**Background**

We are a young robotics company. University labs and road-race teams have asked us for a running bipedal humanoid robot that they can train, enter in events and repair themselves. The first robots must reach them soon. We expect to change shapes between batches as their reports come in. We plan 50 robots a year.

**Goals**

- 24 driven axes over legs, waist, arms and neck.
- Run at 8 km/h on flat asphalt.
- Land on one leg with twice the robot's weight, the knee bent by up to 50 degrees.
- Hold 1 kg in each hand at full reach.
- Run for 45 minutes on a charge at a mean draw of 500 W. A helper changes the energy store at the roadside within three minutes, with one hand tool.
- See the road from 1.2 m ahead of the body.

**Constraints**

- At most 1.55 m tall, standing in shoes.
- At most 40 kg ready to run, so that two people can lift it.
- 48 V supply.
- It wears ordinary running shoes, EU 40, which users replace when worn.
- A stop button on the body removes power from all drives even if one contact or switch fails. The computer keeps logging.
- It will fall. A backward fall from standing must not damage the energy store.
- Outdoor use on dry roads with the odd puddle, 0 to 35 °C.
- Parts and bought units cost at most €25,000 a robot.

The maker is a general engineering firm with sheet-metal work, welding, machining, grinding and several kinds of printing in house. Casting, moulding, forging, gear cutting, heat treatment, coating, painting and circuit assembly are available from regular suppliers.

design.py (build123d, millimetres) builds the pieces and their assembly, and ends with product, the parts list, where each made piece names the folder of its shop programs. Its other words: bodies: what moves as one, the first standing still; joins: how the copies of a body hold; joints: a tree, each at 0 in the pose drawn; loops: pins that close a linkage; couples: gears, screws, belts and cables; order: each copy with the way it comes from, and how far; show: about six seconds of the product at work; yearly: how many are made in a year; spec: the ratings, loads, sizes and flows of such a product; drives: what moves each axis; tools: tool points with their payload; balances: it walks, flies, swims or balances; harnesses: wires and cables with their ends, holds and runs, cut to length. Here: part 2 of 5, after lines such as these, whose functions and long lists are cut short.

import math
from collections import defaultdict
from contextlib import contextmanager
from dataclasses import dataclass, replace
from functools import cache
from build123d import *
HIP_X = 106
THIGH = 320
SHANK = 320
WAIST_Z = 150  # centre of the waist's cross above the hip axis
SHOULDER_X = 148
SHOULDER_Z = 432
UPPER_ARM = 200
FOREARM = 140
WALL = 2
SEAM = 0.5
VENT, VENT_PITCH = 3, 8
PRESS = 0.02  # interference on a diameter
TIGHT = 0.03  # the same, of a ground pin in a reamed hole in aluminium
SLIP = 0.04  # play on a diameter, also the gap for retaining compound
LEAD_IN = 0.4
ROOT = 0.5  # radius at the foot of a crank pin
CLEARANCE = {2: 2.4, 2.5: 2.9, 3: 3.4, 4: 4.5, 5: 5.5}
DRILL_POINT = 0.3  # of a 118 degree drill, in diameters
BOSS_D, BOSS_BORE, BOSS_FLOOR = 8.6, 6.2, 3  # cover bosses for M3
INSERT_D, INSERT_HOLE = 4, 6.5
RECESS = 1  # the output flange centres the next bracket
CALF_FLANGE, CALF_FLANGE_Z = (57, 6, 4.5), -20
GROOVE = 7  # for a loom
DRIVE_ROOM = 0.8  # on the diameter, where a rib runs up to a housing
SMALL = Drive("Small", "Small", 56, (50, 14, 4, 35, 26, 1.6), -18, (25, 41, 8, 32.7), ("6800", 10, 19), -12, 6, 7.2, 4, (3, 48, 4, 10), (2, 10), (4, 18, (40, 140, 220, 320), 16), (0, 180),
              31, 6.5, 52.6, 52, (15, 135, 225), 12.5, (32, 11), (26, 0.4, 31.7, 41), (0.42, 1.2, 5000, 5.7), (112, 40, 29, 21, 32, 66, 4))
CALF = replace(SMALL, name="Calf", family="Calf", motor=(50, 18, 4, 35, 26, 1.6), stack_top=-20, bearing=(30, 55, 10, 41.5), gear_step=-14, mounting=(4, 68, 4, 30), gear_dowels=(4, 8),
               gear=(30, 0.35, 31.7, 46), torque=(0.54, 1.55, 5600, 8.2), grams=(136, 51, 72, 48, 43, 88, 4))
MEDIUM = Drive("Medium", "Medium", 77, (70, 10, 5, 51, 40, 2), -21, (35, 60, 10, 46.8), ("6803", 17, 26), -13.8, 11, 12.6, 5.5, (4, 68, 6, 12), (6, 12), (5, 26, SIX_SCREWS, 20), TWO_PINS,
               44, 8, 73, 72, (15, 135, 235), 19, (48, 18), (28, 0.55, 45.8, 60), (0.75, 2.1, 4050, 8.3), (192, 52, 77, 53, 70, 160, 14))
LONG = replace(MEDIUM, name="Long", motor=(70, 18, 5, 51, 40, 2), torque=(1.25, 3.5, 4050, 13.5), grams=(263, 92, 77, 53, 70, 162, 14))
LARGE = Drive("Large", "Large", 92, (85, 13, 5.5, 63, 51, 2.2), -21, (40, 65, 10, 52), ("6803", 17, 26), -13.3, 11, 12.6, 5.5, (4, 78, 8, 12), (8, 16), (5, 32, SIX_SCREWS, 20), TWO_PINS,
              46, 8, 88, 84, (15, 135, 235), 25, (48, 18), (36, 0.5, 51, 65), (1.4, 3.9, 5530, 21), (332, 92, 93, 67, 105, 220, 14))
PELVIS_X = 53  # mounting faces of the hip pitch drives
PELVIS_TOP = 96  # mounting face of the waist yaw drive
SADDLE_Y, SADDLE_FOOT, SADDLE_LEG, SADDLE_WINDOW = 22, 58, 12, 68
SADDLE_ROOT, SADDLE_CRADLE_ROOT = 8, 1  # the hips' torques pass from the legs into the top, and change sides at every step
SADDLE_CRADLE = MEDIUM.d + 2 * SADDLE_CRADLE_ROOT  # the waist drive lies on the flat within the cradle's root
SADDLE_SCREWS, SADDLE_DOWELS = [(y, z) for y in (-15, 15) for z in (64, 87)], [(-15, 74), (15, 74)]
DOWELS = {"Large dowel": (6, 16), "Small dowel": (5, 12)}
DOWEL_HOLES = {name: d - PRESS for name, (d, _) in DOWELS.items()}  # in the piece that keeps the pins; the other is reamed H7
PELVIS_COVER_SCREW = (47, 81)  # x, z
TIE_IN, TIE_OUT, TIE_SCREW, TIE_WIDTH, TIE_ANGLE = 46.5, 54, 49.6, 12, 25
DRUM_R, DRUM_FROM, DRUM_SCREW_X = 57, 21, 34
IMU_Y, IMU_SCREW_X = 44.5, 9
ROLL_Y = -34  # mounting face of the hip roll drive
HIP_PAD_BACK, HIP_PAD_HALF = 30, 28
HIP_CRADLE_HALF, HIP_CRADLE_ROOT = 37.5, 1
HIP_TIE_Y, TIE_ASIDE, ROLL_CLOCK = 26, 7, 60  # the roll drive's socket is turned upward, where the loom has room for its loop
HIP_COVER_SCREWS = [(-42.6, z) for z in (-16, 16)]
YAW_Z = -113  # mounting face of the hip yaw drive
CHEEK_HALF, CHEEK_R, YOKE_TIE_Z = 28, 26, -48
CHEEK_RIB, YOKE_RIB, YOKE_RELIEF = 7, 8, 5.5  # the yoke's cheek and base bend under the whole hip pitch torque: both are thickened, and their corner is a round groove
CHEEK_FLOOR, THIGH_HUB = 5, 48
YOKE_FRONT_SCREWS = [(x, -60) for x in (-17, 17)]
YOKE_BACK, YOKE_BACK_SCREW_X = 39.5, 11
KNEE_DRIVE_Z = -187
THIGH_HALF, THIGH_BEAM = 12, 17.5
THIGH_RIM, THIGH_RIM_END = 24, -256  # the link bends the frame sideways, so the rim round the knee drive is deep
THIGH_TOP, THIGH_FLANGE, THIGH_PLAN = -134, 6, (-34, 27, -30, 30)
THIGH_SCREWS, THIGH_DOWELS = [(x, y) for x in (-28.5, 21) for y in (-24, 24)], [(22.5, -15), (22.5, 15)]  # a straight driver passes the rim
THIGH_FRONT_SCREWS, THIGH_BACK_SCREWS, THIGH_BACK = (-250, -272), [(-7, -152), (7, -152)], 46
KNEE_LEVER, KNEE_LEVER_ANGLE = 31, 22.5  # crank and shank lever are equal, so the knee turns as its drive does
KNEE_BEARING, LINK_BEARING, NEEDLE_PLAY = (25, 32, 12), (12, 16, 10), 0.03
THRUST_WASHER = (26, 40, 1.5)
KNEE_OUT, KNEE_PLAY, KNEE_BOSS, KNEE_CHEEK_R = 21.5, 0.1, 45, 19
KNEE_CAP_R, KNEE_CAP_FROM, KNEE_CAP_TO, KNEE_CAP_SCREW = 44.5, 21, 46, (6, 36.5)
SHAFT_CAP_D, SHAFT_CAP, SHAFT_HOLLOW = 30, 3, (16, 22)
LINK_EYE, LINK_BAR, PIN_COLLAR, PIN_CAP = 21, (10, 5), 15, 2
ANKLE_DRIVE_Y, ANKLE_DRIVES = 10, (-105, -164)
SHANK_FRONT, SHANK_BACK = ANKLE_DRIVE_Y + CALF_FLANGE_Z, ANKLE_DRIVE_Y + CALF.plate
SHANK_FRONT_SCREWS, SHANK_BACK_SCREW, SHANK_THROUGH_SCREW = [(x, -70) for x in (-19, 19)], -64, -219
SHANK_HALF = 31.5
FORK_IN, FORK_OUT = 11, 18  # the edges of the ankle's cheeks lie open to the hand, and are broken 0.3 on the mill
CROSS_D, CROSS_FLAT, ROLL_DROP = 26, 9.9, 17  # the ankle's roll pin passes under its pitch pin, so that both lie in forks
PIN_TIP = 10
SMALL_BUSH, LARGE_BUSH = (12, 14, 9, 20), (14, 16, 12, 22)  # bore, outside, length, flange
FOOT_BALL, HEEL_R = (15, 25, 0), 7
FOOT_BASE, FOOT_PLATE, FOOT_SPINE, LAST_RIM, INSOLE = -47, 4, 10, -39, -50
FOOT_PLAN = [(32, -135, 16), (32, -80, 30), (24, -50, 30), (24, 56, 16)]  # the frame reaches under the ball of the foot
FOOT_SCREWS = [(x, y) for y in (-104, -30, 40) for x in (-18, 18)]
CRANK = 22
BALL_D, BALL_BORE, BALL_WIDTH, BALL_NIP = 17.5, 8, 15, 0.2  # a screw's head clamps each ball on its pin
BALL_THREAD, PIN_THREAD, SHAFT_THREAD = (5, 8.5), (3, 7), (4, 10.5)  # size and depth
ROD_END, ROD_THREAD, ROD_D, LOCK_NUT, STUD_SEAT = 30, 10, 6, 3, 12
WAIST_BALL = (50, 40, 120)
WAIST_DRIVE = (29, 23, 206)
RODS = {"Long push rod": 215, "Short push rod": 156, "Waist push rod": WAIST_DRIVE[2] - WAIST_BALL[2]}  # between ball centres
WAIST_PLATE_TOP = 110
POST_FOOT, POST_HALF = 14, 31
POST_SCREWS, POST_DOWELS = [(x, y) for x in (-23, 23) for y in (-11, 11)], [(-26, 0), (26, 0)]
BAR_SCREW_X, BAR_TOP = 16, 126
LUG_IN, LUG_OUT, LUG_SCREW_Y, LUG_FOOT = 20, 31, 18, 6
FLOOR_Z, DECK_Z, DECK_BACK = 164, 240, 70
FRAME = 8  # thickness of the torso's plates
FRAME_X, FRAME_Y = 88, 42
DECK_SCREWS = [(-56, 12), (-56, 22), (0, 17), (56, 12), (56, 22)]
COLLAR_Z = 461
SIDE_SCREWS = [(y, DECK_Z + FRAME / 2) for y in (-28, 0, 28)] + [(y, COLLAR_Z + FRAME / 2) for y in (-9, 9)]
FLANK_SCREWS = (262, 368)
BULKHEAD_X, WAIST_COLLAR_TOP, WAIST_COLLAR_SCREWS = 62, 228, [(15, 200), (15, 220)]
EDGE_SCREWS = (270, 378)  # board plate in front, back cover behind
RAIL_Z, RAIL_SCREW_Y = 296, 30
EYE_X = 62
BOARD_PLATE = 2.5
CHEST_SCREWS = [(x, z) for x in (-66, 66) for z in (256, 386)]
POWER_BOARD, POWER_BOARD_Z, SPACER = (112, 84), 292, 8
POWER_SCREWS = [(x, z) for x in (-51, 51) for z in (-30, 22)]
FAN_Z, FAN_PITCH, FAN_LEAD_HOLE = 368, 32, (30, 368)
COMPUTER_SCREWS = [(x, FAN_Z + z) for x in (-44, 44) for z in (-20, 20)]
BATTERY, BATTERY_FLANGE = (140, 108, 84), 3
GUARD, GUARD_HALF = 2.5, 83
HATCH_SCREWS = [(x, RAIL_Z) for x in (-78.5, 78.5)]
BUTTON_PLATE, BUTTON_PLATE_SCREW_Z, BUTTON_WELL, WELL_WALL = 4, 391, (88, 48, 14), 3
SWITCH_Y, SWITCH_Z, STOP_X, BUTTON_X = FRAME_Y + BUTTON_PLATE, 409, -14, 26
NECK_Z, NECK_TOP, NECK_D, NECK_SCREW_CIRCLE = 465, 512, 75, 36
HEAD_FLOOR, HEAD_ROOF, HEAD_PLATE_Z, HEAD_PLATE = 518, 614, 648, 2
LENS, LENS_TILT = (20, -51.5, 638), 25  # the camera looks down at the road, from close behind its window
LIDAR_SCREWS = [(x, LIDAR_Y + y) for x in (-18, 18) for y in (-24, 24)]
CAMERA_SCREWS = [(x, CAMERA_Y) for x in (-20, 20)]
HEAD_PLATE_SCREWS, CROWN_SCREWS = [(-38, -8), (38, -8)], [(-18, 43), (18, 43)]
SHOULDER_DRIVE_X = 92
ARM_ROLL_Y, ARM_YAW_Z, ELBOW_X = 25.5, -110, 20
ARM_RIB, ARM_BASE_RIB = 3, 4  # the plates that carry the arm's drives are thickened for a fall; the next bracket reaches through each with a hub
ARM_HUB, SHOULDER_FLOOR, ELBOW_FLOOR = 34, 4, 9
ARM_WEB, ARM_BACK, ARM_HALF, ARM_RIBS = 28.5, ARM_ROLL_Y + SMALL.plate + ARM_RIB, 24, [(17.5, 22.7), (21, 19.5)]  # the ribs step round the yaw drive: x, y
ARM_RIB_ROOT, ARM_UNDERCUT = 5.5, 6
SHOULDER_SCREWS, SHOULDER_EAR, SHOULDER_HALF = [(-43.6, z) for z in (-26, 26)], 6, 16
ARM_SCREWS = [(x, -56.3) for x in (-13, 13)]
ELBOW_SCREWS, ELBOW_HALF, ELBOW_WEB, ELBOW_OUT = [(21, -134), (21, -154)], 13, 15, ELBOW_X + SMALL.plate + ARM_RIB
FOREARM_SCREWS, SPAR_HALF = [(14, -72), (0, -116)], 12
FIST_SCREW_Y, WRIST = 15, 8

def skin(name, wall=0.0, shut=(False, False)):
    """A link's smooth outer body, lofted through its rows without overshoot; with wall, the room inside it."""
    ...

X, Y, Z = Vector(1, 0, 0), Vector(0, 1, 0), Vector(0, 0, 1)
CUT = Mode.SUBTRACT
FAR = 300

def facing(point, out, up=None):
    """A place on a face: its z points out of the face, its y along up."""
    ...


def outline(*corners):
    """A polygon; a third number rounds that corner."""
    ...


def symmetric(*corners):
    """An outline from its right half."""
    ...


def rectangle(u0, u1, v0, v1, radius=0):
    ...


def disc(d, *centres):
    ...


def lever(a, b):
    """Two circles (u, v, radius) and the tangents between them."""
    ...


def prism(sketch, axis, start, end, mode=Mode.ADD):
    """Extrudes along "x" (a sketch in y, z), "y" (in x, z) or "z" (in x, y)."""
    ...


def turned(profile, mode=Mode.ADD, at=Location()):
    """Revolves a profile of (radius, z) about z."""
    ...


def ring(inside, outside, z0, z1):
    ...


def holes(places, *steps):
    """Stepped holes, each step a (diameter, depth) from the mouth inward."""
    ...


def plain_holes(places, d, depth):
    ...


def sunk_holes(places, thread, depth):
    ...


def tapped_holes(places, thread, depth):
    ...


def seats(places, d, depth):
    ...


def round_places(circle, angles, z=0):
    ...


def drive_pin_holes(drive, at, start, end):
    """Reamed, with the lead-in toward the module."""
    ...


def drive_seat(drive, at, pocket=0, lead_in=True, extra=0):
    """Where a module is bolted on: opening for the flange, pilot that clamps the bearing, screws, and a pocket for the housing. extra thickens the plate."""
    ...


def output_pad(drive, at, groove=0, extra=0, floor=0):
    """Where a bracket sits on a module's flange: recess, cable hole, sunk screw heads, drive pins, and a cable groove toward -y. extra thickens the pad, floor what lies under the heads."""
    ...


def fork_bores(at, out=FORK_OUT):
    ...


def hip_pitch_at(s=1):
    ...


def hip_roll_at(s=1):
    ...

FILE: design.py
def hip_yaw_at(s=1):
    return facing((0, 0, YAW_Z), -Z, -Y), facing((0, 0, YAW_Z), -Z, X * s)


def knee_at(s=1):
    return facing((s * (THIGH_HALF - LARGE.plate), 0, KNEE_DRIVE_Z), X * s, Z)


def ankle_at(k):
    return facing((0, ANKLE_DRIVE_Y, ANKLE_DRIVES[k]), Y, Z)


def waist_rod_at(s):
    return facing((s * WAIST_DRIVE[0], *WAIST_DRIVE[1:]), Y, X * s)


def shoulder_pitch_at(s=1):
    return facing((s * SHOULDER_DRIVE_X, 0, SHOULDER_Z), X * s, -Y), facing((s * (SHOULDER_DRIVE_X - SHOULDER_X), 0, 0), X * s, -Y)


def shoulder_roll_at(s=1):
    return facing((0, ARM_ROLL_Y, 0), Y, -Z), facing((0, ARM_ROLL_Y, 0), Y, X * s)


def arm_yaw_at(s=1):
    return facing((0, 0, ARM_YAW_Z), -Z, Y), facing((0, 0, ARM_YAW_Z), -Z, X * s)


def elbow_at(s=1):
    return facing((s * ELBOW_X, 0, -UPPER_ARM), X * s, Z), facing((s * ELBOW_X, 0, 0), X * s, Z)


LENS_AT = Pos(0, *LENS[1:]) * Rot(X=90 + LENS_TILT)
WAIST_AT = facing((0, 0, PELVIS_TOP), Z, Y)
NECK_AT = facing((0, 0, NECK_Z), Z, -Y)
TIES = [Rot(X=way * TIE_ANGLE) for way in (-1, 1)]  # front, back
KNEE_PIN = (-KNEE_LEVER * math.sin(math.radians(KNEE_LEVER_ANGLE)), KNEE_LEVER * math.cos(math.radians(KNEE_LEVER_ANGLE)))
KNEE_IN = KNEE_BEARING[2] + THRUST_WASHER[2] + KNEE_PLAY
PIN_END = SEAM + LINK_BEARING[2] + 2 * KNEE_PLAY  # of the link's pins, from their levers
HEEL_BACK, HEEL_SEAT = FOOT_BALL[1] + HEEL_R, 2 * FOOT_BALL[0] - BALL_WIDTH
GUARD_Y = DECK_BACK + BATTERY_FLANGE
PELVIS_OUT = PELVIS_X + LARGE.plate
CHEEK_BACK = ROLL_Y - LONG.plate - SEAM
CHEEK_FRONT = CHEEK_BACK - LONG.pad - CHEEK_RIB
PLATE_FRONT = -FRAME_Y - BOARD_PLATE
LUG_X = (LUG_IN + LUG_OUT) / 2


# ---------------------------------------------------------------- pelvis and waist
def make_pelvis_saddle():
    top, (x, z), inner, room = PELVIS_TOP + MEDIUM.plate, PELVIS_COVER_SCREW, PELVIS_X - SADDLE_LEG, SADDLE_CRADLE / 2
    with BuildPart() as piece:
        prism(symmetric((17, -41, 6), (38, -SADDLE_Y, 6), (PELVIS_X, -SADDLE_Y), (PELVIS_X, SADDLE_Y), (38, SADDLE_Y, 6), (15, 49, 4)), "z", SADDLE_FOOT, top)
        prism(rectangle(-inner, inner, 0, PELVIS_TOP, SADDLE_ROOT), "y", -FAR, FAR, CUT)
        turned([(0, 0), (room, 0, SADDLE_CRADLE_ROOT), (room, -FAR), (0, -FAR)], CUT, WAIST_AT)  # the legs' roots run up to the waist drive
        for s in (1, -1):
            plain_holes([facing((s * PELVIS_X, *p), X * s) for p in SADDLE_SCREWS], 5, SADDLE_LEG + 1)
            seats([facing((s * PELVIS_X, *p), X * s) for p in SADDLE_DOWELS], DOWEL_HOLES["Large dowel"], SADDLE_LEG)
            plain_holes([facing((s * x, SADDLE_Y, z), Y)], CLEARANCE[4], 2 * SADDLE_Y)  # wide, so that the drills from both sides meet
            sunk_holes([Pos(s * IMU_SCREW_X, IMU_Y, top)], 3, MEDIUM.plate)
        drive_seat(MEDIUM, WAIST_AT)
    return piece.part


def make_pelvis_side():
    with BuildPart() as piece:
        with BuildSketch(Plane.YZ.offset(PELVIS_X)) as plate:
            Circle(TIE_IN)
            Rectangle(2 * SADDLE_Y, PELVIS_TOP - 2, align=(Align.CENTER, Align.MIN))
            for way in (1, -1):
                Rectangle(TIE_WIDTH, TIE_OUT, rotation=way * TIE_ANGLE, align=(Align.CENTER, Align.MAX))
            fillet(plate.vertices().filter_by(lambda v: abs(math.hypot(v.X, v.Y) - TIE_IN) < 0.01 and abs(v.Y) > 1), 5.5)
        extrude(amount=LARGE.plate)
        drive_seat(LARGE, hip_pitch_at()[0])
        sunk_holes([facing((PELVIS_OUT, *p), X) for p in SADDLE_SCREWS], 5, LARGE.plate)
        seats([facing((PELVIS_X, *p), -X) for p in SADDLE_DOWELS], DOWELS["Large dowel"][0], LARGE.plate)
        sunk_holes([tie * facing((PELVIS_OUT, 0, -TIE_SCREW), X) for tie in TIES], 3, LARGE.plate)
    return piece.part


def make_pelvis_tie():
    with BuildPart() as piece:
        prism(rectangle(-PELVIS_X, PELVIS_X, -TIE_WIDTH / 2, TIE_WIDTH / 2), "z", -TIE_OUT, -TIE_IN)
        tapped_holes([facing((s * PELVIS_X, 0, -TIE_SCREW), X * s) for s in (1, -1)], 3, 8)
        plain_holes([Pos(x, 0, -TIE_IN) for x in (-DRUM_SCREW_X, 0, DRUM_SCREW_X)], 3, TIE_OUT - TIE_IN)
    return piece.part


def make_waist_plate():
    with BuildPart() as piece:
        prism(disc(112), "z", WAIST_PLATE_TOP - MEDIUM.pad, WAIST_PLATE_TOP)
        output_pad(MEDIUM, WAIST_AT)
        plain_holes([Pos(*p, WAIST_PLATE_TOP) for p in POST_SCREWS + [(s * BAR_SCREW_X, WAIST_BALL[1]) for s in (1, -1)]], 5, MEDIUM.pad)
        seats([Pos(*p, WAIST_PLATE_TOP) for p in POST_DOWELS], DOWEL_HOLES["Small dowel"], MEDIUM.pad)
    return piece.part


def make_waist_post():
    foot = WAIST_PLATE_TOP + POST_FOOT
    with BuildPart() as piece:
        prism(symmetric((POST_HALF, WAIST_PLATE_TOP), (POST_HALF, foot), (11, foot, 5.5), (11, WAIST_Z)), "y", -FORK_OUT, FORK_OUT)
        prism(disc(22, (0, WAIST_Z)), "y", -FORK_OUT, FORK_OUT)
        prism(rectangle(-FORK_IN, FORK_IN, WAIST_Z - 17, WAIST_Z + 20, 5.5), "x", -12, 12, CUT)
        prism(rectangle(-8, 8, WAIST_PLATE_TOP - 9, foot - 1, 5.5), "y", -FORK_OUT, FORK_OUT, CUT)  # arch for the leg looms
        fork_bores(facing((0, 0, WAIST_Z), Y))
        seats([facing((*p, WAIST_PLATE_TOP), -Z) for p in POST_DOWELS], DOWELS["Small dowel"][0], POST_FOOT)
        plain_holes([Pos(*p, foot) for p in POST_SCREWS], CLEARANCE[5], POST_FOOT)
    return piece.part


def make_waist_bar():
    x, y, z = WAIST_BALL
    end = x - BALL_WIDTH / 2
    with BuildPart() as piece:
        prism(symmetric((30, WAIST_PLATE_TOP), (36, z - 6, 5.5), (end, z - 6), (end, BAR_TOP), (28, BAR_TOP), (24, BAR_TOP - 3, 5.5)), "y", y - 7, y + 7)
        holes([facing((s * end, y, z), X * s) for s in (1, -1)], (BALL_BORE + 2 * LEAD_IN, 0), (BALL_BORE, LEAD_IN), (BALL_BORE, STUD_SEAT + 1), (0, STUD_SEAT + 1 + DRILL_POINT * BALL_BORE))
        sunk_holes([Pos(s * BAR_SCREW_X, y, BAR_TOP - 3) for s in (1, -1)], 5, BAR_TOP - WAIST_PLATE_TOP)
    return piece.part


def waist_cross_profile():
    journal, body, c = (LARGE_BUSH[0] - SLIP) / 2, LUG_IN - 1.1, LEAD_IN
    half = [(0, LUG_OUT), (journal - c, LUG_OUT), (journal, LUG_OUT - c), (journal, body), (CROSS_D / 2 - c, body), (CROSS_D / 2, body - c)]
    return half + [(r, -z) for r, z in reversed(half)]


def bush_seat(at):
    """Through a cross, for a flanged bush from each side."""
    d, c = SMALL_BUSH[1], LEAD_IN
    holes([at * Pos(0, 0, CROSS_FLAT)], (d + 2 * c, 0), (d, c), (d, 2 * CROSS_FLAT - c), (d + 2 * c, 2 * CROSS_FLAT))


def cross_pin_profile(out=FORK_OUT, stock=0):
    """stock: for grinding."""
    tip, seat, c = (PIN_TIP + TIGHT) / 2 + stock, (SMALL_BUSH[0] + TIGHT) / 2 + stock, LEAD_IN + stock
    journal = seat if stock else (SMALL_BUSH[0] - SLIP) / 2
    step = [] if stock else [(seat, FORK_IN), (journal, FORK_IN)]
    return [(0, out), (seat - c, out), (seat, out - c), *step, (journal, c - FORK_IN), (journal - c, -FORK_IN), (tip, -FORK_IN), (tip, c - FORK_OUT), (tip - c, -FORK_OUT), (0, -FORK_OUT)]


def make_cross_pin():
    return revolved(*cross_pin_profile())


def make_foot_pin():
    return revolved(*cross_pin_profile(HEEL_BACK))


def ball_pin_profile(seat, both, stock=0):
    """A journal for a rod end's ball above z = 0, a pressed seat under it, and with both a second journal beyond that. With stock for grinding it is a plain pin."""
    journal, tight, end, c = (BALL_BORE - PRESS) / 2, (BALL_BORE + TIGHT) / 2 + stock, BALL_WIDTH - BALL_NIP, 0.3 + stock
    half = [(0, end), (tight - c, end), (tight, end - c)] if stock else [(0, end), (journal - c, end), (journal, end - c), (journal, 0), (tight, 0)]
    return half + ([(r, -seat - z) for r, z in reversed(half)] if both else [(tight, c - seat), (tight - c, -seat), (0, -seat)])


def ball_pin(seat, both):
    end = BALL_WIDTH - BALL_NIP
    with BuildPart() as piece:
        turned(ball_pin_profile(seat, both))
        tapped_holes([Pos(0, 0, end), facing((0, 0, -seat - end), -Z)][:1 + both], *BALL_THREAD)
    return piece.part


def make_waist_stud():
    return ball_pin(STUD_SEAT, both=False)


def make_waist_cross():
    with BuildPart() as piece:
        turned(waist_cross_profile())
        for s in (1, -1):
            prism(rectangle(-CROSS_D, CROSS_D, -CROSS_D, CROSS_D), "x", s * CROSS_FLAT, s * CROSS_D, CUT)
        bush_seat(facing((0, 0, 0), X))
    return piece.part


def make_waist_lug():
    with BuildPart() as piece:
        prism(symmetric((12, WAIST_Z), (12, FLOOR_Z - LUG_FOOT), (24, FLOOR_Z - LUG_FOOT), (24, FLOOR_Z)), "x", LUG_IN, LUG_OUT)
        prism(disc(24, (0, WAIST_Z)), "x", LUG_IN, LUG_OUT)
        seats([facing((LUG_IN, 0, WAIST_Z), -X)], LARGE_BUSH[1], LUG_OUT - LUG_IN)
        plain_holes([Pos(LUG_X, s * LUG_SCREW_Y, FLOOR_Z) for s in (1, -1)], CLEARANCE[5], LUG_FOOT)
    return piece.part


# ---------------------------------------------------------------- torso frame
def make_bulkhead():
    back, floor = WAIST_DRIVE[1] + SMALL.plate, FLOOR_Z + 10
    with BuildPart() as piece:
        prism(symmetric((40, FLOOR_Z), (40, floor, 5.5), (BULKHEAD_X, 190, 12), (BULKHEAD_X, DECK_Z)), "y", back - 20, back)
        prism(symmetric((40, -26, 8), (40, back)), "z", FLOOR_Z, floor)
        prism(rectangle(-15, 15, -20, 20, 5.5), "z", FLOOR_Z, floor - 4, CUT)  # clears the post's fork
        for s in (1, -1):
            drive_seat(SMALL, waist_rod_at(s), pocket=16)
            plain_holes([facing((s * BULKHEAD_X, *p), X * s) for p in WAIST_COLLAR_SCREWS], 3, 12)
        prism(rectangle(-8, 8, WAIST_DRIVE[2] - 10, WAIST_DRIVE[2] + 10), "y", back - 20, WAIST_DRIVE[1], CUT)
        plain_holes([facing((s * LUG_X, y, FLOOR_Z), -Z) for s in (1, -1) for y in (-LUG_SCREW_Y, LUG_SCREW_Y)], 5, 16)
        tapped_holes([Pos(*p, DECK_Z) for p in DECK_SCREWS], 4, 9.5)
    return piece.part


def make_deck():
    top = DECK_Z + FRAME
    with BuildPart() as piece:
        prism(symmetric((FRAME_X, -FRAME_Y), (FRAME_X, FRAME_Y), (68, DECK_BACK, 8)), "z", DECK_Z, top)
        for s in (1, -1):
            prism(rectangle(s * 6, s * 72, -32, 2, 8), "z", DECK_Z, top, CUT)
            prism(rectangle(s * 6, s * 62, 32, 54, 8), "z", DECK_Z, top, CUT)
            tapped_holes([facing((s * FRAME_X, *p), X * s) for p in SIDE_SCREWS[:3]], 4, 9.5)
        sunk_holes([Pos(*p, top) for p in DECK_SCREWS], 4, FRAME)
    return piece.part


def make_torso_side():
    out = FRAME_X + FRAME
    with BuildPart() as piece:
        prism(symmetric((FRAME_Y, DECK_Z - 2), (FRAME_Y, 400, 20), (31, 450, 20), (15, COLLAR_Z + FRAME + 2, 3)), "x", FRAME_X, out)
        for low, high in ((270, 288), (304, 360), (376, 396)):
            prism(rectangle(-27, 27, low, high, 8), "x", FRAME_X, out, CUT)
        drive_seat(SMALL, shoulder_pitch_at()[0], pocket=SHOULDER_DRIVE_X - FRAME_X)
        sunk_holes([facing((out, *p), X) for p in SIDE_SCREWS], 4, FRAME)
        sunk_holes([facing((out, s * RAIL_SCREW_Y, RAIL_Z), X) for s in (1, -1)], 4, FRAME)
        plain_holes([facing((out, 0, z), X) for z in FLANK_SCREWS], 3, FRAME)
        tapped_holes([facing((out - FRAME / 2, s * FRAME_Y, z), Y * s) for s in (1, -1) for z in EDGE_SCREWS], 3, 9)
        tapped_holes([facing((out - FRAME / 2, s * FRAME_Y, BUTTON_PLATE_SCREW_Z), Y * s) for s in (1, -1)], 4, 9.5)
    return piece.part


def make_collar_plate():
    with BuildPart() as piece:
        prism(symmetric((16, -33, 12), (40, -15, 12), (FRAME_X, -15), (FRAME_X, 15), (40, 15, 12), (16, 33, 12)), "z", COLLAR_Z, COLLAR_Z + FRAME)
        drive_seat(SMALL, NECK_AT, pocket=NECK_Z - COLLAR_Z)
        tapped_holes([facing((s * FRAME_X, *p), X * s) for p in SIDE_SCREWS[3:] for s in (1, -1)], 4, 9.5)
        plain_holes([Pos(s * EYE_X, 0, COLLAR_Z + FRAME) for s in (1, -1)], 5, FRAME)
    return piece.part


def make_board_plate():
    with BuildPart() as piece:
        prism(symmetric((42, 204, 5), (52, DECK_Z, 5), (FRAME_X + FRAME + 0.5, DECK_Z + 14, 5), (FRAME_X + FRAME + 0.5, 396, 5)), "y", PLATE_FRONT, -FRAME_Y)
        fan = [(x * FAN_PITCH / 2, FAN_Z + x * FAN_PITCH / 2) for x in (1, -1)]
        edges = [(s * (FRAME_X + FRAME / 2), z) for s in (1, -1) for z in EDGE_SCREWS]
        prism(disc(CLEARANCE[3], *CHEST_SCREWS, *COMPUTER_SCREWS, *fan, *edges, *[(x, POWER_BOARD_Z + z) for x, z in POWER_SCREWS]), "y", PLATE_FRONT, -FRAME_Y, CUT)
        prism(disc(36, (0, FAN_Z)), "y", PLATE_FRONT, -FRAME_Y, CUT)
        prism(disc(9, FAN_LEAD_HOLE), "y", PLATE_FRONT, -FRAME_Y, CUT)
        prism(rectangle(-40, 40, 258, 326, 8), "y", PLATE_FRONT, -FRAME_Y, CUT)
        for s in (1, -1):
            prism(rectangle(s * 54, s * 84, 336, 376, 6), "y", PLATE_FRONT, -FRAME_Y, CUT)  # battery and stop leads
    return piece.part


def make_button_plate():
    out, z, half, top = FRAME_X + FRAME + 2, BUTTON_PLATE_SCREW_Z, BUTTON_WELL[0] / 2 + WELL_WALL, SWITCH_Z + BUTTON_WELL[1] / 2 + WELL_WALL
    with BuildPart() as piece:
        prism(symmetric((out, z - 8, 3), (out, z + 6, 3), (half, top, 12)), "y", FRAME_Y, SWITCH_Y)
        prism(disc(CLEARANCE[4], *[(s * (FRAME_X + FRAME / 2), z) for s in (1, -1)]), "y", FRAME_Y, SWITCH_Y, CUT)
        prism(disc(16.2, (STOP_X, SWITCH_Z)), "y", FRAME_Y, SWITCH_Y, CUT)  # IEC 60947-5-1, 16 mm
        prism(disc(12.2, (BUTTON_X, SWITCH_Z)), "y", FRAME_Y, SWITCH_Y, CUT)
    return piece.part


@cache
def make_left_battery_rail():
    inner, front = BATTERY[0] / 2 + SEAM, 4 - FRAME_Y
    with BuildPart() as piece:
        prism(outline((inner, front), (FRAME_X, front), (FRAME_X, FRAME_Y - 3), (GUARD_HALF, FRAME_Y + 3, 6), (GUARD_HALF, GUARD_Y), (inner, GUARD_Y)), "z", RAIL_Z - 7, RAIL_Z + 7)
        prism(outline(*[(y, RAIL_Z + way * z) for way in (1, -1) for y, z in [(front, 4.3), (GUARD_Y - 6, 4.3), (GUARD_Y, 6)][::way]]), "x", inner, inner + 4, CUT)
        tapped_holes([facing((FRAME_X, s * RAIL_SCREW_Y, RAIL_Z), X) for s in (1, -1)], 4, 8.5)
        tapped_holes([facing((HATCH_SCREWS[1][0], GUARD_Y, RAIL_Z), Y)], 3, 8)
    return piece.part


def make_battery_guard():
    with BuildPart() as piece:
        prism(symmetric((60, DECK_Z - 2, 8), (GUARD_HALF, RAIL_Z - 16, 8), (GUARD_HALF, RAIL_Z + 16, 8), (70, DECK_Z + FRAME + BATTERY[2] + 2, 8)), "y", GUARD_Y, GUARD_Y + GUARD)
        prism(disc(CLEARANCE[3], *HATCH_SCREWS), "y", GUARD_Y, GUARD_Y + GUARD, CUT)
    return piece.part


def neck_profile():
    base, c = NECK_Z + SMALL.plate + SEAM, LEAD_IN
    return [(SMALL.flange / 2 + c, base), (22 - c, base), (22, base + c), (22, NECK_TOP - c), (22 - c, NECK_TOP), (14, NECK_TOP), (14, NECK_Z + SMALL.screw_seat), (4.5, NECK_Z + SMALL.screw_seat), (4.5, base + RECESS), (SMALL.flange / 2, base + RECESS), (SMALL.flange / 2, base + c)]


def make_neck_post():
    thread, circle, angles, _ = SMALL.output
    with BuildPart() as piece:
        turned(neck_profile())
        plain_holes([NECK_AT * p for p in round_places(circle, angles, SMALL.screw_seat)], CLEARANCE[thread], thread)
        drive_pin_holes(SMALL, NECK_AT, SMALL.flange_top, SMALL.screw_seat)
        tapped_holes(round_places(NECK_SCREW_CIRCLE, (45, 135, 225, 315), NECK_TOP), 4, 12)
    return piece.part


def make_head_plate():
    with BuildPart() as piece:
        prism(symmetric((25, -43, 4), (43, -14, 4), (43, -2, 4), (23, 49, 4)), "z", HEAD_PLATE_Z, HEAD_PLATE_Z + HEAD_PLATE)
        prism(disc(CLEARANCE[3], *LIDAR_SCREWS, *CAMERA_SCREWS, *HEAD_PLATE_SCREWS, *CROWN_SCREWS), "z", HEAD_PLATE_Z, HEAD_PLATE_Z + HEAD_PLATE, CUT)
    return piece.part


# ---------------------------------------------------------------- leg
def make_hip_bracket():
    back, front, half, room = PELVIS_OUT + SEAM - HIP_X, ROLL_Y - LONG.plate, HIP_CRADLE_HALF, (LONG.d + DRIVE_ROOM) / 2
    face, tie = back + LARGE.pad, TIE_ASIDE + 2
    with BuildPart() as piece:
        prism(outline((back, front), (0, front), (0, ROLL_Y), (-21, ROLL_Y, 8.5), (-25, -6, 20), (face, 19, 8.5), (face, HIP_PAD_BACK), (back, HIP_PAD_BACK)), "z", -half, half)
        prism(outline((back, -HIP_PAD_HALF), (-32, -half, 20), (0, -half), (0, half), (-32, half, 20), (back, HIP_PAD_HALF)), "y", -FAR, FAR, Mode.INTERSECT)
        prism(disc(LONG.d + 2), "y", front, ROLL_Y)
        turned([(0, 0), (room, 0, HIP_CRADLE_ROOT), (room, -FAR), (0, -FAR)], CUT, facing((0, ROLL_Y, 0), -Y, Z))
        drive_seat(LONG, hip_roll_at()[0])
        output_pad(LARGE, hip_pitch_at()[1], extra=LARGE.pad)
        prism(rectangle(back + RECESS + 1, 0, -GROOVE / 2, GROOVE / 2, 3.3), "y", 0, HIP_PAD_BACK, CUT)
        prism(rectangle(0, HIP_PAD_BACK, -tie, tie), "x", back, back + RECESS, CUT)  # the loom's tie passes behind the groove
        plain_holes([facing((back, HIP_TIE_Y, s * TIE_ASIDE), -X) for s in (1, -1)], CLEARANCE[3], LARGE.pad)
        tapped_holes([facing((x, HIP_PAD_BACK, z), Y) for x, z in HIP_COVER_SCREWS], 3, 8.5)
    return piece.part


def make_hip_yoke():
    bottom, pad, r = YAW_Z - MEDIUM.plate - YOKE_RIB, CHEEK_BACK - LONG.pad, YOKE_RELIEF
    with BuildPart() as piece:
        prism(symmetric((CHEEK_HALF, bottom), (CHEEK_HALF, -30), (CHEEK_R, 0), (CHEEK_R - 2, 8, 2)), "y", CHEEK_FRONT, CHEEK_BACK)
        prism(disc(2 * CHEEK_R), "y", pad, CHEEK_BACK)
        prism(symmetric((CHEEK_HALF, pad - 3), (CHEEK_HALF, pad + 1, 5.5), (39.5, -20, 20), (39.5, 16, 30), (16, YOKE_BACK, 3)), "z", bottom, YAW_Z)
        prism(outline((-30, YAW_Z), (-MEDIUM.d / 2 - r + 1, YAW_Z, r), (-MEDIUM.d / 2 - r + 1, YAW_Z + 8, r), (CHEEK_BACK, YAW_Z + 20), (-30, YAW_Z + 20)), "x", -CHEEK_HALF, CHEEK_HALF, CUT)
        drive_seat(MEDIUM, hip_yaw_at()[0], lead_in=False, extra=YOKE_RIB)
        plain_holes([facing((0, 0, bottom), -Z)], THIGH_HUB + 2, YOKE_RIB)
        output_pad(LONG, hip_roll_at()[1], groove=62, extra=CHEEK_RIB, floor=CHEEK_FLOOR)
        prism(rectangle(-6, 6, -76, -55, 5.5), "y", CHEEK_FRONT, CHEEK_BACK, CUT)  # the loom turns in to the yaw drive
        plain_holes([facing((x, CHEEK_BACK, z), Y) for x, z in YOKE_FRONT_SCREWS + [(s * TIE_ASIDE, YOKE_TIE_Z) for s in (1, -1)]], CLEARANCE[3], CHEEK_BACK - CHEEK_FRONT)
        tapped_holes([facing((s * YOKE_BACK_SCREW_X, YOKE_BACK, YAW_Z - MEDIUM.plate), Y) for s in (1, -1)], 3, 6.5)
    return piece.part


def make_thigh_head():
    top = YAW_Z - MEDIUM.plate - SEAM
    with BuildPart() as piece:
        prism(rectangle(*THIGH_PLAN, 6), "z", THIGH_TOP, top - YOKE_RIB)
        prism(disc(THIGH_HUB), "z", THIGH_TOP, top)
        output_pad(MEDIUM, hip_yaw_at()[1], groove=-THIGH_PLAN[0], extra=top - THIGH_TOP - MEDIUM.pad)
        plain_holes([facing((*p, THIGH_TOP), -Z) for p in THIGH_SCREWS], 5, top - THIGH_TOP)
        seats([facing((*p, THIGH_TOP), -Z) for p in THIGH_DOWELS], DOWEL_HOLES["Small dowel"], top - THIGH_TOP)
    return piece.part


@cache
def make_left_thigh_frame():
    neck, (_, outside, width), c = THIGH_TOP - THIGH_FLANGE, KNEE_BEARING, LEAD_IN
    face, seat, washer = width + RECESS, outside - 2 * PRESS, THRUST_WASHER[1] + 0.2  # R6, as drawn cups need in light alloy
    with BuildPart() as piece:
        with BuildSketch(Plane.YZ) as side:
            add(symmetric((30, THIGH_TOP), (THIGH_BACK, neck - 3, 4), (THIGH_BACK, KNEE_DRIVE_Z), (THIGH_BEAM, KNEE_DRIVE_Z), (THIGH_BEAM, -THIGH)))
            add(disc(LARGE.d + 7, (0, KNEE_DRIVE_Z)))
            add(disc(KNEE_BOSS, (0, -THIGH)))
            fillet(side.vertices().filter_by(lambda v: THIGH_FRONT_SCREWS[0] < v.Y < -160 and abs(v.X) <= THIGH_BACK + 0.01), 19)
            add(outline((0, -THIGH), (KNEE_BOSS / 2, -THIGH), (KNEE_BOSS / 2, 38 - THIGH, 30), (THIGH_BEAM, 58 - THIGH), (0, 58 - THIGH)))
            with BuildLine(mode=Mode.PRIVATE):
                swing = CenterArc((0, -THIGH), KNEE_LEVER, 90 + KNEE_LEVER_ANGLE, 90)
            SlotArc(swing, 2 * KNEE_LEVER - KNEE_BOSS, mode=CUT)  # the link's pin passes from cheek to cheek
        extrude(amount=THIGH_HALF, both=True)
        prism(side.sketch_local & rectangle(-LARGE.d, LARGE.d, THIGH_RIM_END, KNEE_DRIVE_Z + 34), "x", -THIGH_RIM, 0)
        prism(rectangle(*THIGH_PLAN), "z", neck, THIGH_TOP)
        drive_seat(LARGE, knee_at(), pocket=THIGH_RIM + THIGH_HALF - LARGE.plate)
        prism(disc(KNEE_BOSS - 1, (0, -THIGH)), "x", -face, face)
        holes([facing((face, 0, -THIGH), X)], (washer, 0), (washer, RECESS), (seat + 2 * c, RECESS), (seat, RECESS + c), (seat, face + width - c), (seat + 2 * c, face + width), (washer, face + width), (washer, 2 * face))
        plain_holes([Pos(*p, THIGH_TOP) for p in THIGH_SCREWS], CLEARANCE[5], THIGH_FLANGE)
        seats([Pos(*p, THIGH_TOP) for p in THIGH_DOWELS], DOWELS["Small dowel"][0], THIGH_FLANGE)
        plain_holes([facing((THIGH_HALF, KNEE_CAP_SCREW[0], KNEE_CAP_SCREW[1] - THIGH), X)], 3, 2 * THIGH_HALF)
        holes([facing((0, THIGH_BEAM + 5, z), Y) for z in THIGH_FRONT_SCREWS], (6, 0), (6, 9), (CLEARANCE[3], 9), (CLEARANCE[3], 2 * THIGH_BEAM + 5))
        tapped_holes([facing((x, THIGH_BACK, z), Y) for x, z in THIGH_BACK_SCREWS], 3, 6.5)
    return piece.part


def journal_profile(d, foot, end, stock=0):
    """A ground pin from its end down to its rounded foot, or the blank for it."""
    r, c = d / 2, 0.3
    if stock:
        return [(0, end), (r - c, end), (r + stock, end - c - stock), (r + stock, foot + ROOT), (r + ROOT, foot + ROOT), (r + ROOT, foot)]
    return [(0, end), (r - c, end), (r, end - c), (r, foot, ROOT), (r + ROOT + 0.1, foot)]


def make_knee_crank(stock=0):
    back, thick = LARGE.plate + SEAM, KNEE_OUT - THIGH_HALF - SEAM
    pin = Pos(0, -KNEE_LEVER, back + thick)
    with BuildPart() as piece:
        prism(lever((0, 0, 26), (0, -KNEE_LEVER, 10)), "z", back, back + thick)
        turned([*journal_profile(LINK_BEARING[0], SEAM, PIN_END, stock), (PIN_COLLAR / 2, SEAM), (PIN_COLLAR / 2, 0), (0, 0)], at=pin)
        output_pad(LARGE, Location(), extra=thick - LARGE.pad)
        tapped_holes([pin * Pos(0, 0, PIN_END)], *PIN_THREAD)
    return piece.part


def link_pin_profile(stock=0):
    seat, c = (LINK_BEARING[0] + TIGHT) / 2 + stock, LEAD_IN + stock
    return [*journal_profile(LINK_BEARING[0], SEAM, PIN_END, stock), (PIN_COLLAR / 2, SEAM), (PIN_COLLAR / 2, -RECESS), (seat, -RECESS), (seat, c - 2 * KNEE_OUT), (seat - c, -2 * KNEE_OUT), (0, -2 * KNEE_OUT)]


def make_link_pin():
    with BuildPart() as piece:
        turned(link_pin_profile())
        tapped_holes([Pos(0, 0, PIN_END)], *PIN_THREAD)
    return piece.part


def make_knee_link():
    length, width, (depth, thick) = THIGH + KNEE_DRIVE_Z, LINK_BEARING[2], LINK_BAR
    with BuildPart() as piece:
        with BuildSketch() as face:
            add(rectangle(0, length, -depth / 2, depth / 2))
            add(disc(LINK_EYE, (0, 0), (length, 0)))
            fillet(face.vertices().filter_by(lambda v: abs(abs(v.Y) - depth / 2) < 0.01), 12)
        extrude(amount=width)
        for low in (0, (width + thick) / 2):
            prism(rectangle(LINK_EYE / 2 + 2, length - LINK_EYE / 2 - 2, -LINK_EYE, LINK_EYE), "z", low, low + (width - thick) / 2, CUT)
        seats([facing((x, 0, 0), -Z) for x in (0, length)], LINK_BEARING[1] - TIGHT, width)  # R6, as drawn cups need in a thin eye
    return piece.part


def knee_shaft_profile(stock=0):
    r, head, c = KNEE_BEARING[0] / 2 + stock, KNEE_OUT + SEAM, LEAD_IN
    return [(0, head), (SHAFT_CAP_D / 2 - c, head), (SHAFT_CAP_D / 2, head - c), (SHAFT_CAP_D / 2, head - SHAFT_CAP), (r, head - SHAFT_CAP), (r, SHAFT_CAP - head + 2 * (c + stock)), (r - c - stock, SHAFT_CAP - head), (0, SHAFT_CAP - head)]


def make_knee_shaft():
    profile, (d, depth) = knee_shaft_profile(), SHAFT_HOLLOW
    with BuildPart() as piece:
        turned(profile)
        holes([Pos(0, 0, profile[0][1])], (d, 0), (d, depth), (0, depth + d / 2 * math.tan(math.radians(20))))
        tapped_holes([facing((0, 0, profile[-1][1]), -Z)], *SHAFT_THREAD)
    return piece.part


def end_cap(d, thick, thread):
    with BuildPart() as piece:
        turned(ring(0, d, 0, thick))
        sunk_holes([Pos(0, 0, thick)], thread, thick)
    return piece.part


def make_shaft_cap():
    return end_cap(SHAFT_CAP_D, SHAFT_CAP, SHAFT_THREAD[0])


def make_pin_cap():
    return end_cap(PIN_COLLAR, PIN_CAP, PIN_THREAD[0])

def make_shank_frame():
    (upper, lower), seat, c = ANKLE_DRIVES, KNEE_BEARING[0] - TIGHT, LEAD_IN
    behind = [(8, 0), (8, 5.9), (1.5, 14.7, 6), (1.5, 28, 12), (8, 42, 12), (8, SHANK + SHANK_THROUGH_SCREW - 8), (30, SHANK + SHANK_THROUGH_SCREW - 8), (30, 0)]
    with BuildPart() as piece:
        prism(symmetric((KNEE_OUT, 0), (KNEE_OUT, upper + 46, 12), (SHANK_HALF, upper + 24, 20), (SHANK_HALF, lower - 23, 20), (FORK_OUT, lower - 48, 12), (FORK_OUT, -SHANK)), "y", SHANK_FRONT, SHANK_BACK)
        prism(lever((0, 0, KNEE_CHEEK_R), (*KNEE_PIN, LINK_EYE / 2)), "x", -KNEE_OUT, KNEE_OUT)
        prism(outline((-18.2, -5.3), (SHANK_FRONT, -34), (SHANK_BACK, -34), (18.7, -2.9)), "x", -KNEE_OUT, KNEE_OUT)
        prism(outline(*[(y, z - SHANK, *r) for y, z, *r in behind]), "x", -KNEE_OUT, KNEE_OUT, CUT)  # clears the rod ends
        prism(disc(-2 * SHANK_FRONT, (0, -SHANK)), "x", -FORK_OUT, FORK_OUT)
        prism(outline((0, -SHANK), (SHANK_FRONT, -SHANK), (-14, 20 - SHANK, 30), (SHANK_FRONT, 44 - SHANK), (0, 44 - SHANK)), "x", -FORK_OUT, FORK_OUT)
        prism(rectangle(-KNEE_IN, KNEE_IN, -52, 60, 8.5), "y", -30, 30, CUT)  # knee fork
        prism(rectangle(-FORK_IN, FORK_IN, -SHANK - 20, -SHANK + 16, 5.5), "y", -30, 30, CUT)  # ankle fork
        prism(rectangle(-13, 13, -SHANK + 46, SHANK_THROUGH_SCREW - 10, 5.5), "y", SHANK_FRONT, 4, CUT)
        for k in (0, 1):
            drive_seat(CALF, ankle_at(k), pocket=-CALF_FLANGE_Z)
        for s in (1, -1):
            sunk, pin = SHAFT_CAP - SEAM, LINK_BEARING[0]
            holes([facing((s * KNEE_OUT, 0, 0), X * s)], (SHAFT_CAP_D + 2 * SEAM, 0), (SHAFT_CAP_D + 2 * SEAM, sunk), (seat + 2 * c, sunk), (seat, sunk + c), (seat, KNEE_OUT))
            holes([facing((s * KNEE_OUT, *KNEE_PIN), X * s)], (PIN_COLLAR + SEAM, 0), (PIN_COLLAR + SEAM, RECESS), (pin + 2 * c, RECESS), (pin, RECESS + c), (pin, KNEE_OUT))
        fork_bores(facing((0, 0, -SHANK), X))
        holes([facing((x, SHANK_BACK, z), Y) for x, z in SHANK_FRONT_SCREWS], (6.5, 0), (6.5, 3.5), (CLEARANCE[3], 3.5), (CLEARANCE[3], 30))
        plain_holes([facing((0, SHANK_BACK, SHANK_THROUGH_SCREW), Y)], CLEARANCE[3], 30)
        tapped_holes([facing((0, SHANK_BACK, SHANK_BACK_SCREW), Y)], 3, 8.5)
    return piece.part


def make_rod_crank(stock=0):
    back, end = SMALL.plate + SEAM, BALL_WIDTH - BALL_NIP
    pin = Pos(0, -CRANK, back + SMALL.pad)
    with BuildPart() as piece:
        prism(lever((0, 0, 17.5), (0, -CRANK, 7)), "z", back, back + SMALL.pad)
        turned([*journal_profile(BALL_BORE - PRESS, 0, end, stock), (0, -1)], at=pin)
        output_pad(SMALL, Location())
        tapped_holes([pin * Pos(0, 0, end)], *BALL_THREAD)
    return piece.part


def push_rod_profile(name):
    """Bright bar, threaded at both ends. The ankle's rods pull at push-off."""
    end, r = RODS[name] / 2 - ROD_END + ROD_THREAD, ROD_D / 2
    half = [(0, end), (r - 0.7, end), (r, end - 0.7)]
    return half + [(r, -z) for r, z in reversed(half)]


def push_rod(name):
    with BuildPart() as piece:
        turned(push_rod_profile(name))
    return piece.part


def make_ankle_cross():
    r = CROSS_FLAT
    with BuildPart() as piece:
        prism(rectangle(-r, r, -r, r), "z", -ROLL_DROP, 0)
        prism(disc(2 * r), "x", -r, r)
        prism(disc(2 * r, (0, -ROLL_DROP)), "y", -r, r)
        bush_seat(facing((0, 0, 0), X))
        bush_seat(facing((0, 0, -ROLL_DROP), Y))
    return piece.part


def make_foot_frame():
    (x, y, z), top, roll = FOOT_BALL, FOOT_BASE + FOOT_PLATE, -ROLL_DROP
    post, floor, cheek = x - BALL_WIDTH / 2, roll - 13, roll + 9
    with BuildPart() as piece:
        prism(outline((52, top), (HEEL_BACK, floor, 5.5), (HEEL_BACK, z), (y - HEEL_R, z), (y - HEEL_R, cheek, 3.2), (FORK_IN, cheek, 1), (FORK_IN, floor, 3.2), (-FORK_IN, floor, 3.2), (-FORK_IN, cheek, 1),
                      (-FORK_OUT, cheek, 2), (-FORK_OUT, roll - 9, 3.2), (-50, roll - 11, 100), (-130, top)), "x", -FOOT_SPINE, FOOT_SPINE)
        prism(disc(2 * HEEL_R, (y, z)), "x", -FOOT_SPINE, FOOT_SPINE)
        prism(symmetric((FOOT_SPINE, FOOT_BASE), (FOOT_SPINE, roll + 1, 8), (post, roll + 7, 8.5), (post, z + 2 * HEEL_R)), "y", -FAR, FAR, Mode.INTERSECT)
        prism(symmetric(*FOOT_PLAN), "z", FOOT_BASE, top)
        fork_bores(facing((0, 0, roll), Y), HEEL_BACK)
        seats([facing((post, y, z), X)], BALL_BORE, 2 * post)
        plain_holes([Pos(*p, top) for p in FOOT_SCREWS], 3, FOOT_PLATE)
    return piece.part


def make_heel_pin():
    return ball_pin(HEEL_SEAT, both=True)


# ---------------------------------------------------------------- arm
def make_shoulder_bracket():
    back, cheek = SHOULDER_DRIVE_X - SHOULDER_X + SMALL.plate + SEAM, ARM_BACK + SEAM
    ear, rear, thick = SHOULDER_EAR, cheek + SMALL.pad, SMALL.pad + 5
    half = [(-19, 13, 7), (-ear, 18, 5.5), (-ear, 31, 1), (ear, 31, 1), (ear, 18, 5.5), (cheek - 8, SHOULDER_HALF, 8), (rear, SHOULDER_HALF)]
    with BuildPart() as piece:
        prism(outline(*half, *[(c[0], -c[1], *c[2:]) for c in reversed(half)]), "x", back, back + thick)
        prism(outline((back, -SHOULDER_HALF), (-33, -SHOULDER_HALF, 8), (-2.7, -17.8), (-2.7, 17.8), (-33, SHOULDER_HALF, 8), (back, SHOULDER_HALF)), "y", cheek, rear)
        prism(disc(36), "y", cheek, rear)
        prism(disc(ARM_HUB), "y", cheek - ARM_RIB, cheek)
        output_pad(SMALL, shoulder_pitch_at()[1], extra=5)
        output_pad(SMALL, shoulder_roll_at()[1], groove=32, extra=ARM_RIB, floor=SHOULDER_FLOOR)
        prism(rectangle(back + 5, -26, -GROOVE / 2, GROOVE / 2, 3.3), "y", 10, rear, CUT)  # the loom passes to the back of the cheek
        plain_holes([facing((x, ear, z), Y) for x, z in SHOULDER_SCREWS], CLEARANCE[3], 2 * ear)
    return piece.part


def make_arm_yoke():
    bottom, room, (_, crest) = ARM_YAW_Z - SMALL.plate - ARM_BASE_RIB, SMALL.d + DRIVE_ROOM, ARM_RIBS[-1]
    with BuildPart() as piece:
        with BuildSketch(Plane.XZ.offset(-ARM_BACK)) as plate:
            Circle(29)
            add(rectangle(-ARM_HALF, ARM_HALF, bottom, 0))
            fillet(plate.vertices().filter_by(lambda v: -30 < v.Y < -10), 8.5)
        extrude(amount=ARM_BACK - ARM_ROLL_Y)
        prism(symmetric((12, -29, 28), (29, -12, 28), (29, 10, 20), (ARM_HALF, crest - SEAM), (ARM_HALF, ARM_WEB)), "z", bottom, ARM_YAW_Z)
        for x, y in ARM_RIBS:
            prism(symmetric((ARM_HALF, bottom), (ARM_HALF, -18), (x, -18), (x, ARM_YAW_Z, ARM_RIB_ROOT)), "y", y, ARM_WEB)
        prism(rectangle(-ARM_RIBS[0][0], ARM_RIBS[0][0], ARM_YAW_Z, -42, ARM_RIB_ROOT), "y", ARM_ROLL_Y, ARM_WEB, CUT)
        prism(disc(room), "y", crest, ARM_ROLL_Y, CUT)  # the ribs run up to the roll drive
        prism(disc(room), "z", ARM_YAW_Z, ARM_YAW_Z + ARM_UNDERCUT, CUT)  # and their roots up to the yaw drive
        drive_seat(SMALL, shoulder_roll_at()[0], extra=ARM_RIB)
        drive_seat(SMALL, arm_yaw_at()[0], lead_in=False, extra=ARM_BASE_RIB)
        prism(rectangle(-8, 8, -72, -46, 5.5), "y", ARM_WEB, ARM_BACK, CUT)  # room for the yaw drive's plug
        plain_holes([facing((x, ARM_BACK, z), Y) for x, z in ARM_SCREWS], CLEARANCE[3], ARM_BACK - ARM_WEB)
    return piece.part


def make_elbow_bracket():
    hub, under, r = ARM_YAW_Z - SMALL.plate - SEAM, ARM_YAW_Z - SMALL.screw_seat - ELBOW_FLOOR, ARM_HUB / 2 + 1
    top = hub - ARM_BASE_RIB
    with BuildPart() as piece:
        with BuildSketch(Plane.YZ.offset(ELBOW_X)) as plate:
            add(disc(58, (0, -UPPER_ARM)))
            add(rectangle(-ELBOW_HALF, ELBOW_HALF, -UPPER_ARM, top))
            fillet(plate.vertices().filter_by(lambda v: -190 < v.Y < -160), 12)
        extrude(amount=ELBOW_OUT - ELBOW_X)
        prism(plate.sketch_local & rectangle(-FAR, FAR, 24 - UPPER_ARM, top), "x", ELBOW_WEB, ELBOW_X)
        prism(disc(SMALL.d + DRIVE_ROOM, (0, -UPPER_ARM)), "x", ELBOW_WEB, ELBOW_X, CUT)  # the web runs up to the drive
        prism(outline((-r, -r, 17), (7, -r, 12), (ELBOW_WEB - 2.5, -ELBOW_HALF, 5.5), (ELBOW_X, -ELBOW_HALF), (ELBOW_X, ELBOW_HALF), (ELBOW_WEB - 2.5, ELBOW_HALF, 5.5), (7, r, 12), (-r, r, 17)), "z", under, top)
        prism(disc(ARM_HUB), "z", top, hub)
        drive_seat(SMALL, elbow_at()[0], extra=ARM_RIB)
        output_pad(SMALL, arm_yaw_at()[1], extra=hub - under - SMALL.pad, floor=ELBOW_FLOOR)
        plain_holes([facing((x, ELBOW_HALF, z), Y) for x, z in ELBOW_SCREWS], CLEARANCE[3], 2 * ELBOW_HALF)
    return piece.part


def make_forearm_spar():
    back = ELBOW_OUT + SEAM
    out, wrist = back + SMALL.pad, WRIST - FOREARM
    with BuildPart() as piece:
        prism(outline((back, 0), (out, 0), (out, -41, 20), (5, -107, 20), (5, wrist - 3, 5.5), (14, wrist - 3), (14, -FOREARM), (-14, -FOREARM), (-14, wrist - 3), (-5, wrist - 3, 5.5), (-5, -96, 20), (back, -33, 5.5)), "y", -SPAR_HALF, SPAR_HALF)
        prism(lever((0, 0, 18), (0, -26, SPAR_HALF)), "x", back, out)
        prism(rectangle(-5, 5, -FIST_SCREW_Y - 3.5, FIST_SCREW_Y + 3.5), "z", -FOREARM, wrist)
        prism(disc(ARM_HUB), "x", back - ARM_RIB, back)
        output_pad(SMALL, elbow_at()[1], extra=ARM_RIB)
        plain_holes([facing((x, SPAR_HALF, z), Y) for x, z in FOREARM_SCREWS], CLEARANCE[3], 2 * SPAR_HALF)
        plain_holes([Pos(0, s * FIST_SCREW_Y, wrist) for s in (1, -1)], CLEARANCE[3], WRIST)
    return piece.part


# ---------------------------------------------------------------- covers
SCREW_LENGTHS = (6, 8, 10, 12, 16, 20, 25, 30, 35, 40, 45, 50)
# Screws that pass from a back cover through the frame into a front cover: x, z, and y of the frame's two faces
THROUGH = {
    "pelvis": [(s * PELVIS_COVER_SCREW[0], PELVIS_COVER_SCREW[1], -SADDLE_Y, SADDLE_Y) for s in (1, -1)],
    "shank": [(0, SHANK_THROUGH_SCREW, SHANK_FRONT, SHANK_BACK)],
    "shoulder": [(*p, -SHOULDER_EAR, SHOULDER_EAR) for p in SHOULDER_SCREWS],
    "arm": [(*p, ARM_WEB, ARM_BACK) for p in ARM_SCREWS],
    "elbow": [(*p, -ELBOW_HALF, ELBOW_HALF) for p in ELBOW_SCREWS],
    "forearm": [(*p, -SPAR_HALF, SPAR_HALF) for p in FOREARM_SCREWS],
}
# Seams that turn forward or back at a height, so that the elbow's discs and the ankle's cheeks stay whole
STEPPED_SEAMS = {"forearm": (-36.5, -1), "shank": (-243, 1)}
# Bosses with an insert, and bosses whose screw goes into the frame: the point on the frame and the way out
INSERTS = {
    "chest": [((x, PLATE_FRONT, z), -Y) for x, z in CHEST_SCREWS],
    "yoke": [((x, CHEEK_FRONT, z), -Y) for x, z in YOKE_FRONT_SCREWS],
    "thigh": [((0, -THIGH_BEAM, z), -Y) for z in THIGH_FRONT_SCREWS],
    "shank": [((x, SHANK_FRONT, z), -Y) for x, z in SHANK_FRONT_SCREWS],
}
SCREWED = {
    "back": [((s * (FRAME_X + FRAME / 2), FRAME_Y, z), Y) for s in (1, -1) for z in EDGE_SCREWS],
    "flank": [((FRAME_X + FRAME, 0, z), X) for z in FLANK_SCREWS],
    "waist": [((BULKHEAD_X, *p), X) for p in WAIST_COLLAR_SCREWS],
    "hatch": [((x, GUARD_Y + GUARD, z), Y) for x, z in HATCH_SCREWS],
    "hip": [((x, HIP_PAD_BACK, z), Y) for x, z in HIP_COVER_SCREWS],
    "yoke": [((s * YOKE_BACK_SCREW_X, YOKE_BACK, YAW_Z - MEDIUM.plate), Y) for s in (1, -1)],
    "thigh": [((x, THIGH_BACK, z), Y) for x, z in THIGH_BACK_SCREWS],
    "shank": [((0, SHANK_BACK, SHANK_BACK_SCREW), Y)],
}


def through_screw(front, back):
    """Its length, and the floor under its head that lets it fill the insert."""
    length = next(n for n in SCREW_LENGTHS if n >= back - front + 6)
    return length, length - (back - front) - 4


@cache
def shell(name, shut=(False, False)):
    with BuildPart() as piece:
        add(skin(name))
        add(skin(name, WALL, shut), mode=CUT)
    return piece.part


def vents(start, end, first, count, axis="y", way=1):
    """A stack of slots that let a drive's heat out through the back or the underside"""
    for k in range(count):
        prism(rectangle(start, end, first + k * VENT_PITCH - VENT / 2, first + k * VENT_PITCH + VENT / 2, 1.4), axis, way * 10, way * FAR, CUT)


def bosses(name, places, reach=90):
    """Posts from the frame out into the cover's wall."""
    with BuildPart(mode=Mode.PRIVATE) as posts:
        with Locations(*places):
            Cylinder(BOSS_D / 2, reach, align=(Align.CENTER, Align.CENTER, Align.MIN))
        add(skin(name, WALL / 2), mode=Mode.INTERSECT)
    add(posts.part)


def insert_bosses(name, places):
    bosses(name, places)
    plain_holes([p * Rot(X=180) for p in places], INSERT_D, INSERT_HOLE - 1)


def screw_bosses(name, places, floor=BOSS_FLOOR):
    if places:
        bosses(name, places)
        holes([p * Rot(X=180) for p in places], (CLEARANCE[3], 0), (CLEARANCE[3], floor), (BOSS_BORE, floor), (BOSS_BORE, 90))


def before_seam(name, gap):
    """Seen from the side: all that lies in front of a stepped seam."""
    z, way = STEPPED_SEAMS[name]
    step_z = z + gap
    return outline((-FAR, -FAR), (gap, -FAR), (gap, step_z), (-FAR, step_z)) if way < 0 else outline((-FAR, -FAR), (FAR, -FAR), (FAR, step_z), (gap, step_z), (gap, FAR), (-FAR, FAR))


def front_half(name, whole):
    with BuildPart() as piece:
        add(whole)
        if name in STEPPED_SEAMS:
            prism(before_seam(name, -SEAM / 2), "x", -FAR, FAR, Mode.INTERSECT)
        else:
            split(bisect_by=Plane.XZ.offset(SEAM / 2))
        insert_bosses(name, [facing((x, front, z), -Y) for x, z, front, _ in THROUGH.get(name, [])] + [facing(*p) for p in INSERTS.get(name, [])])
    return piece.part
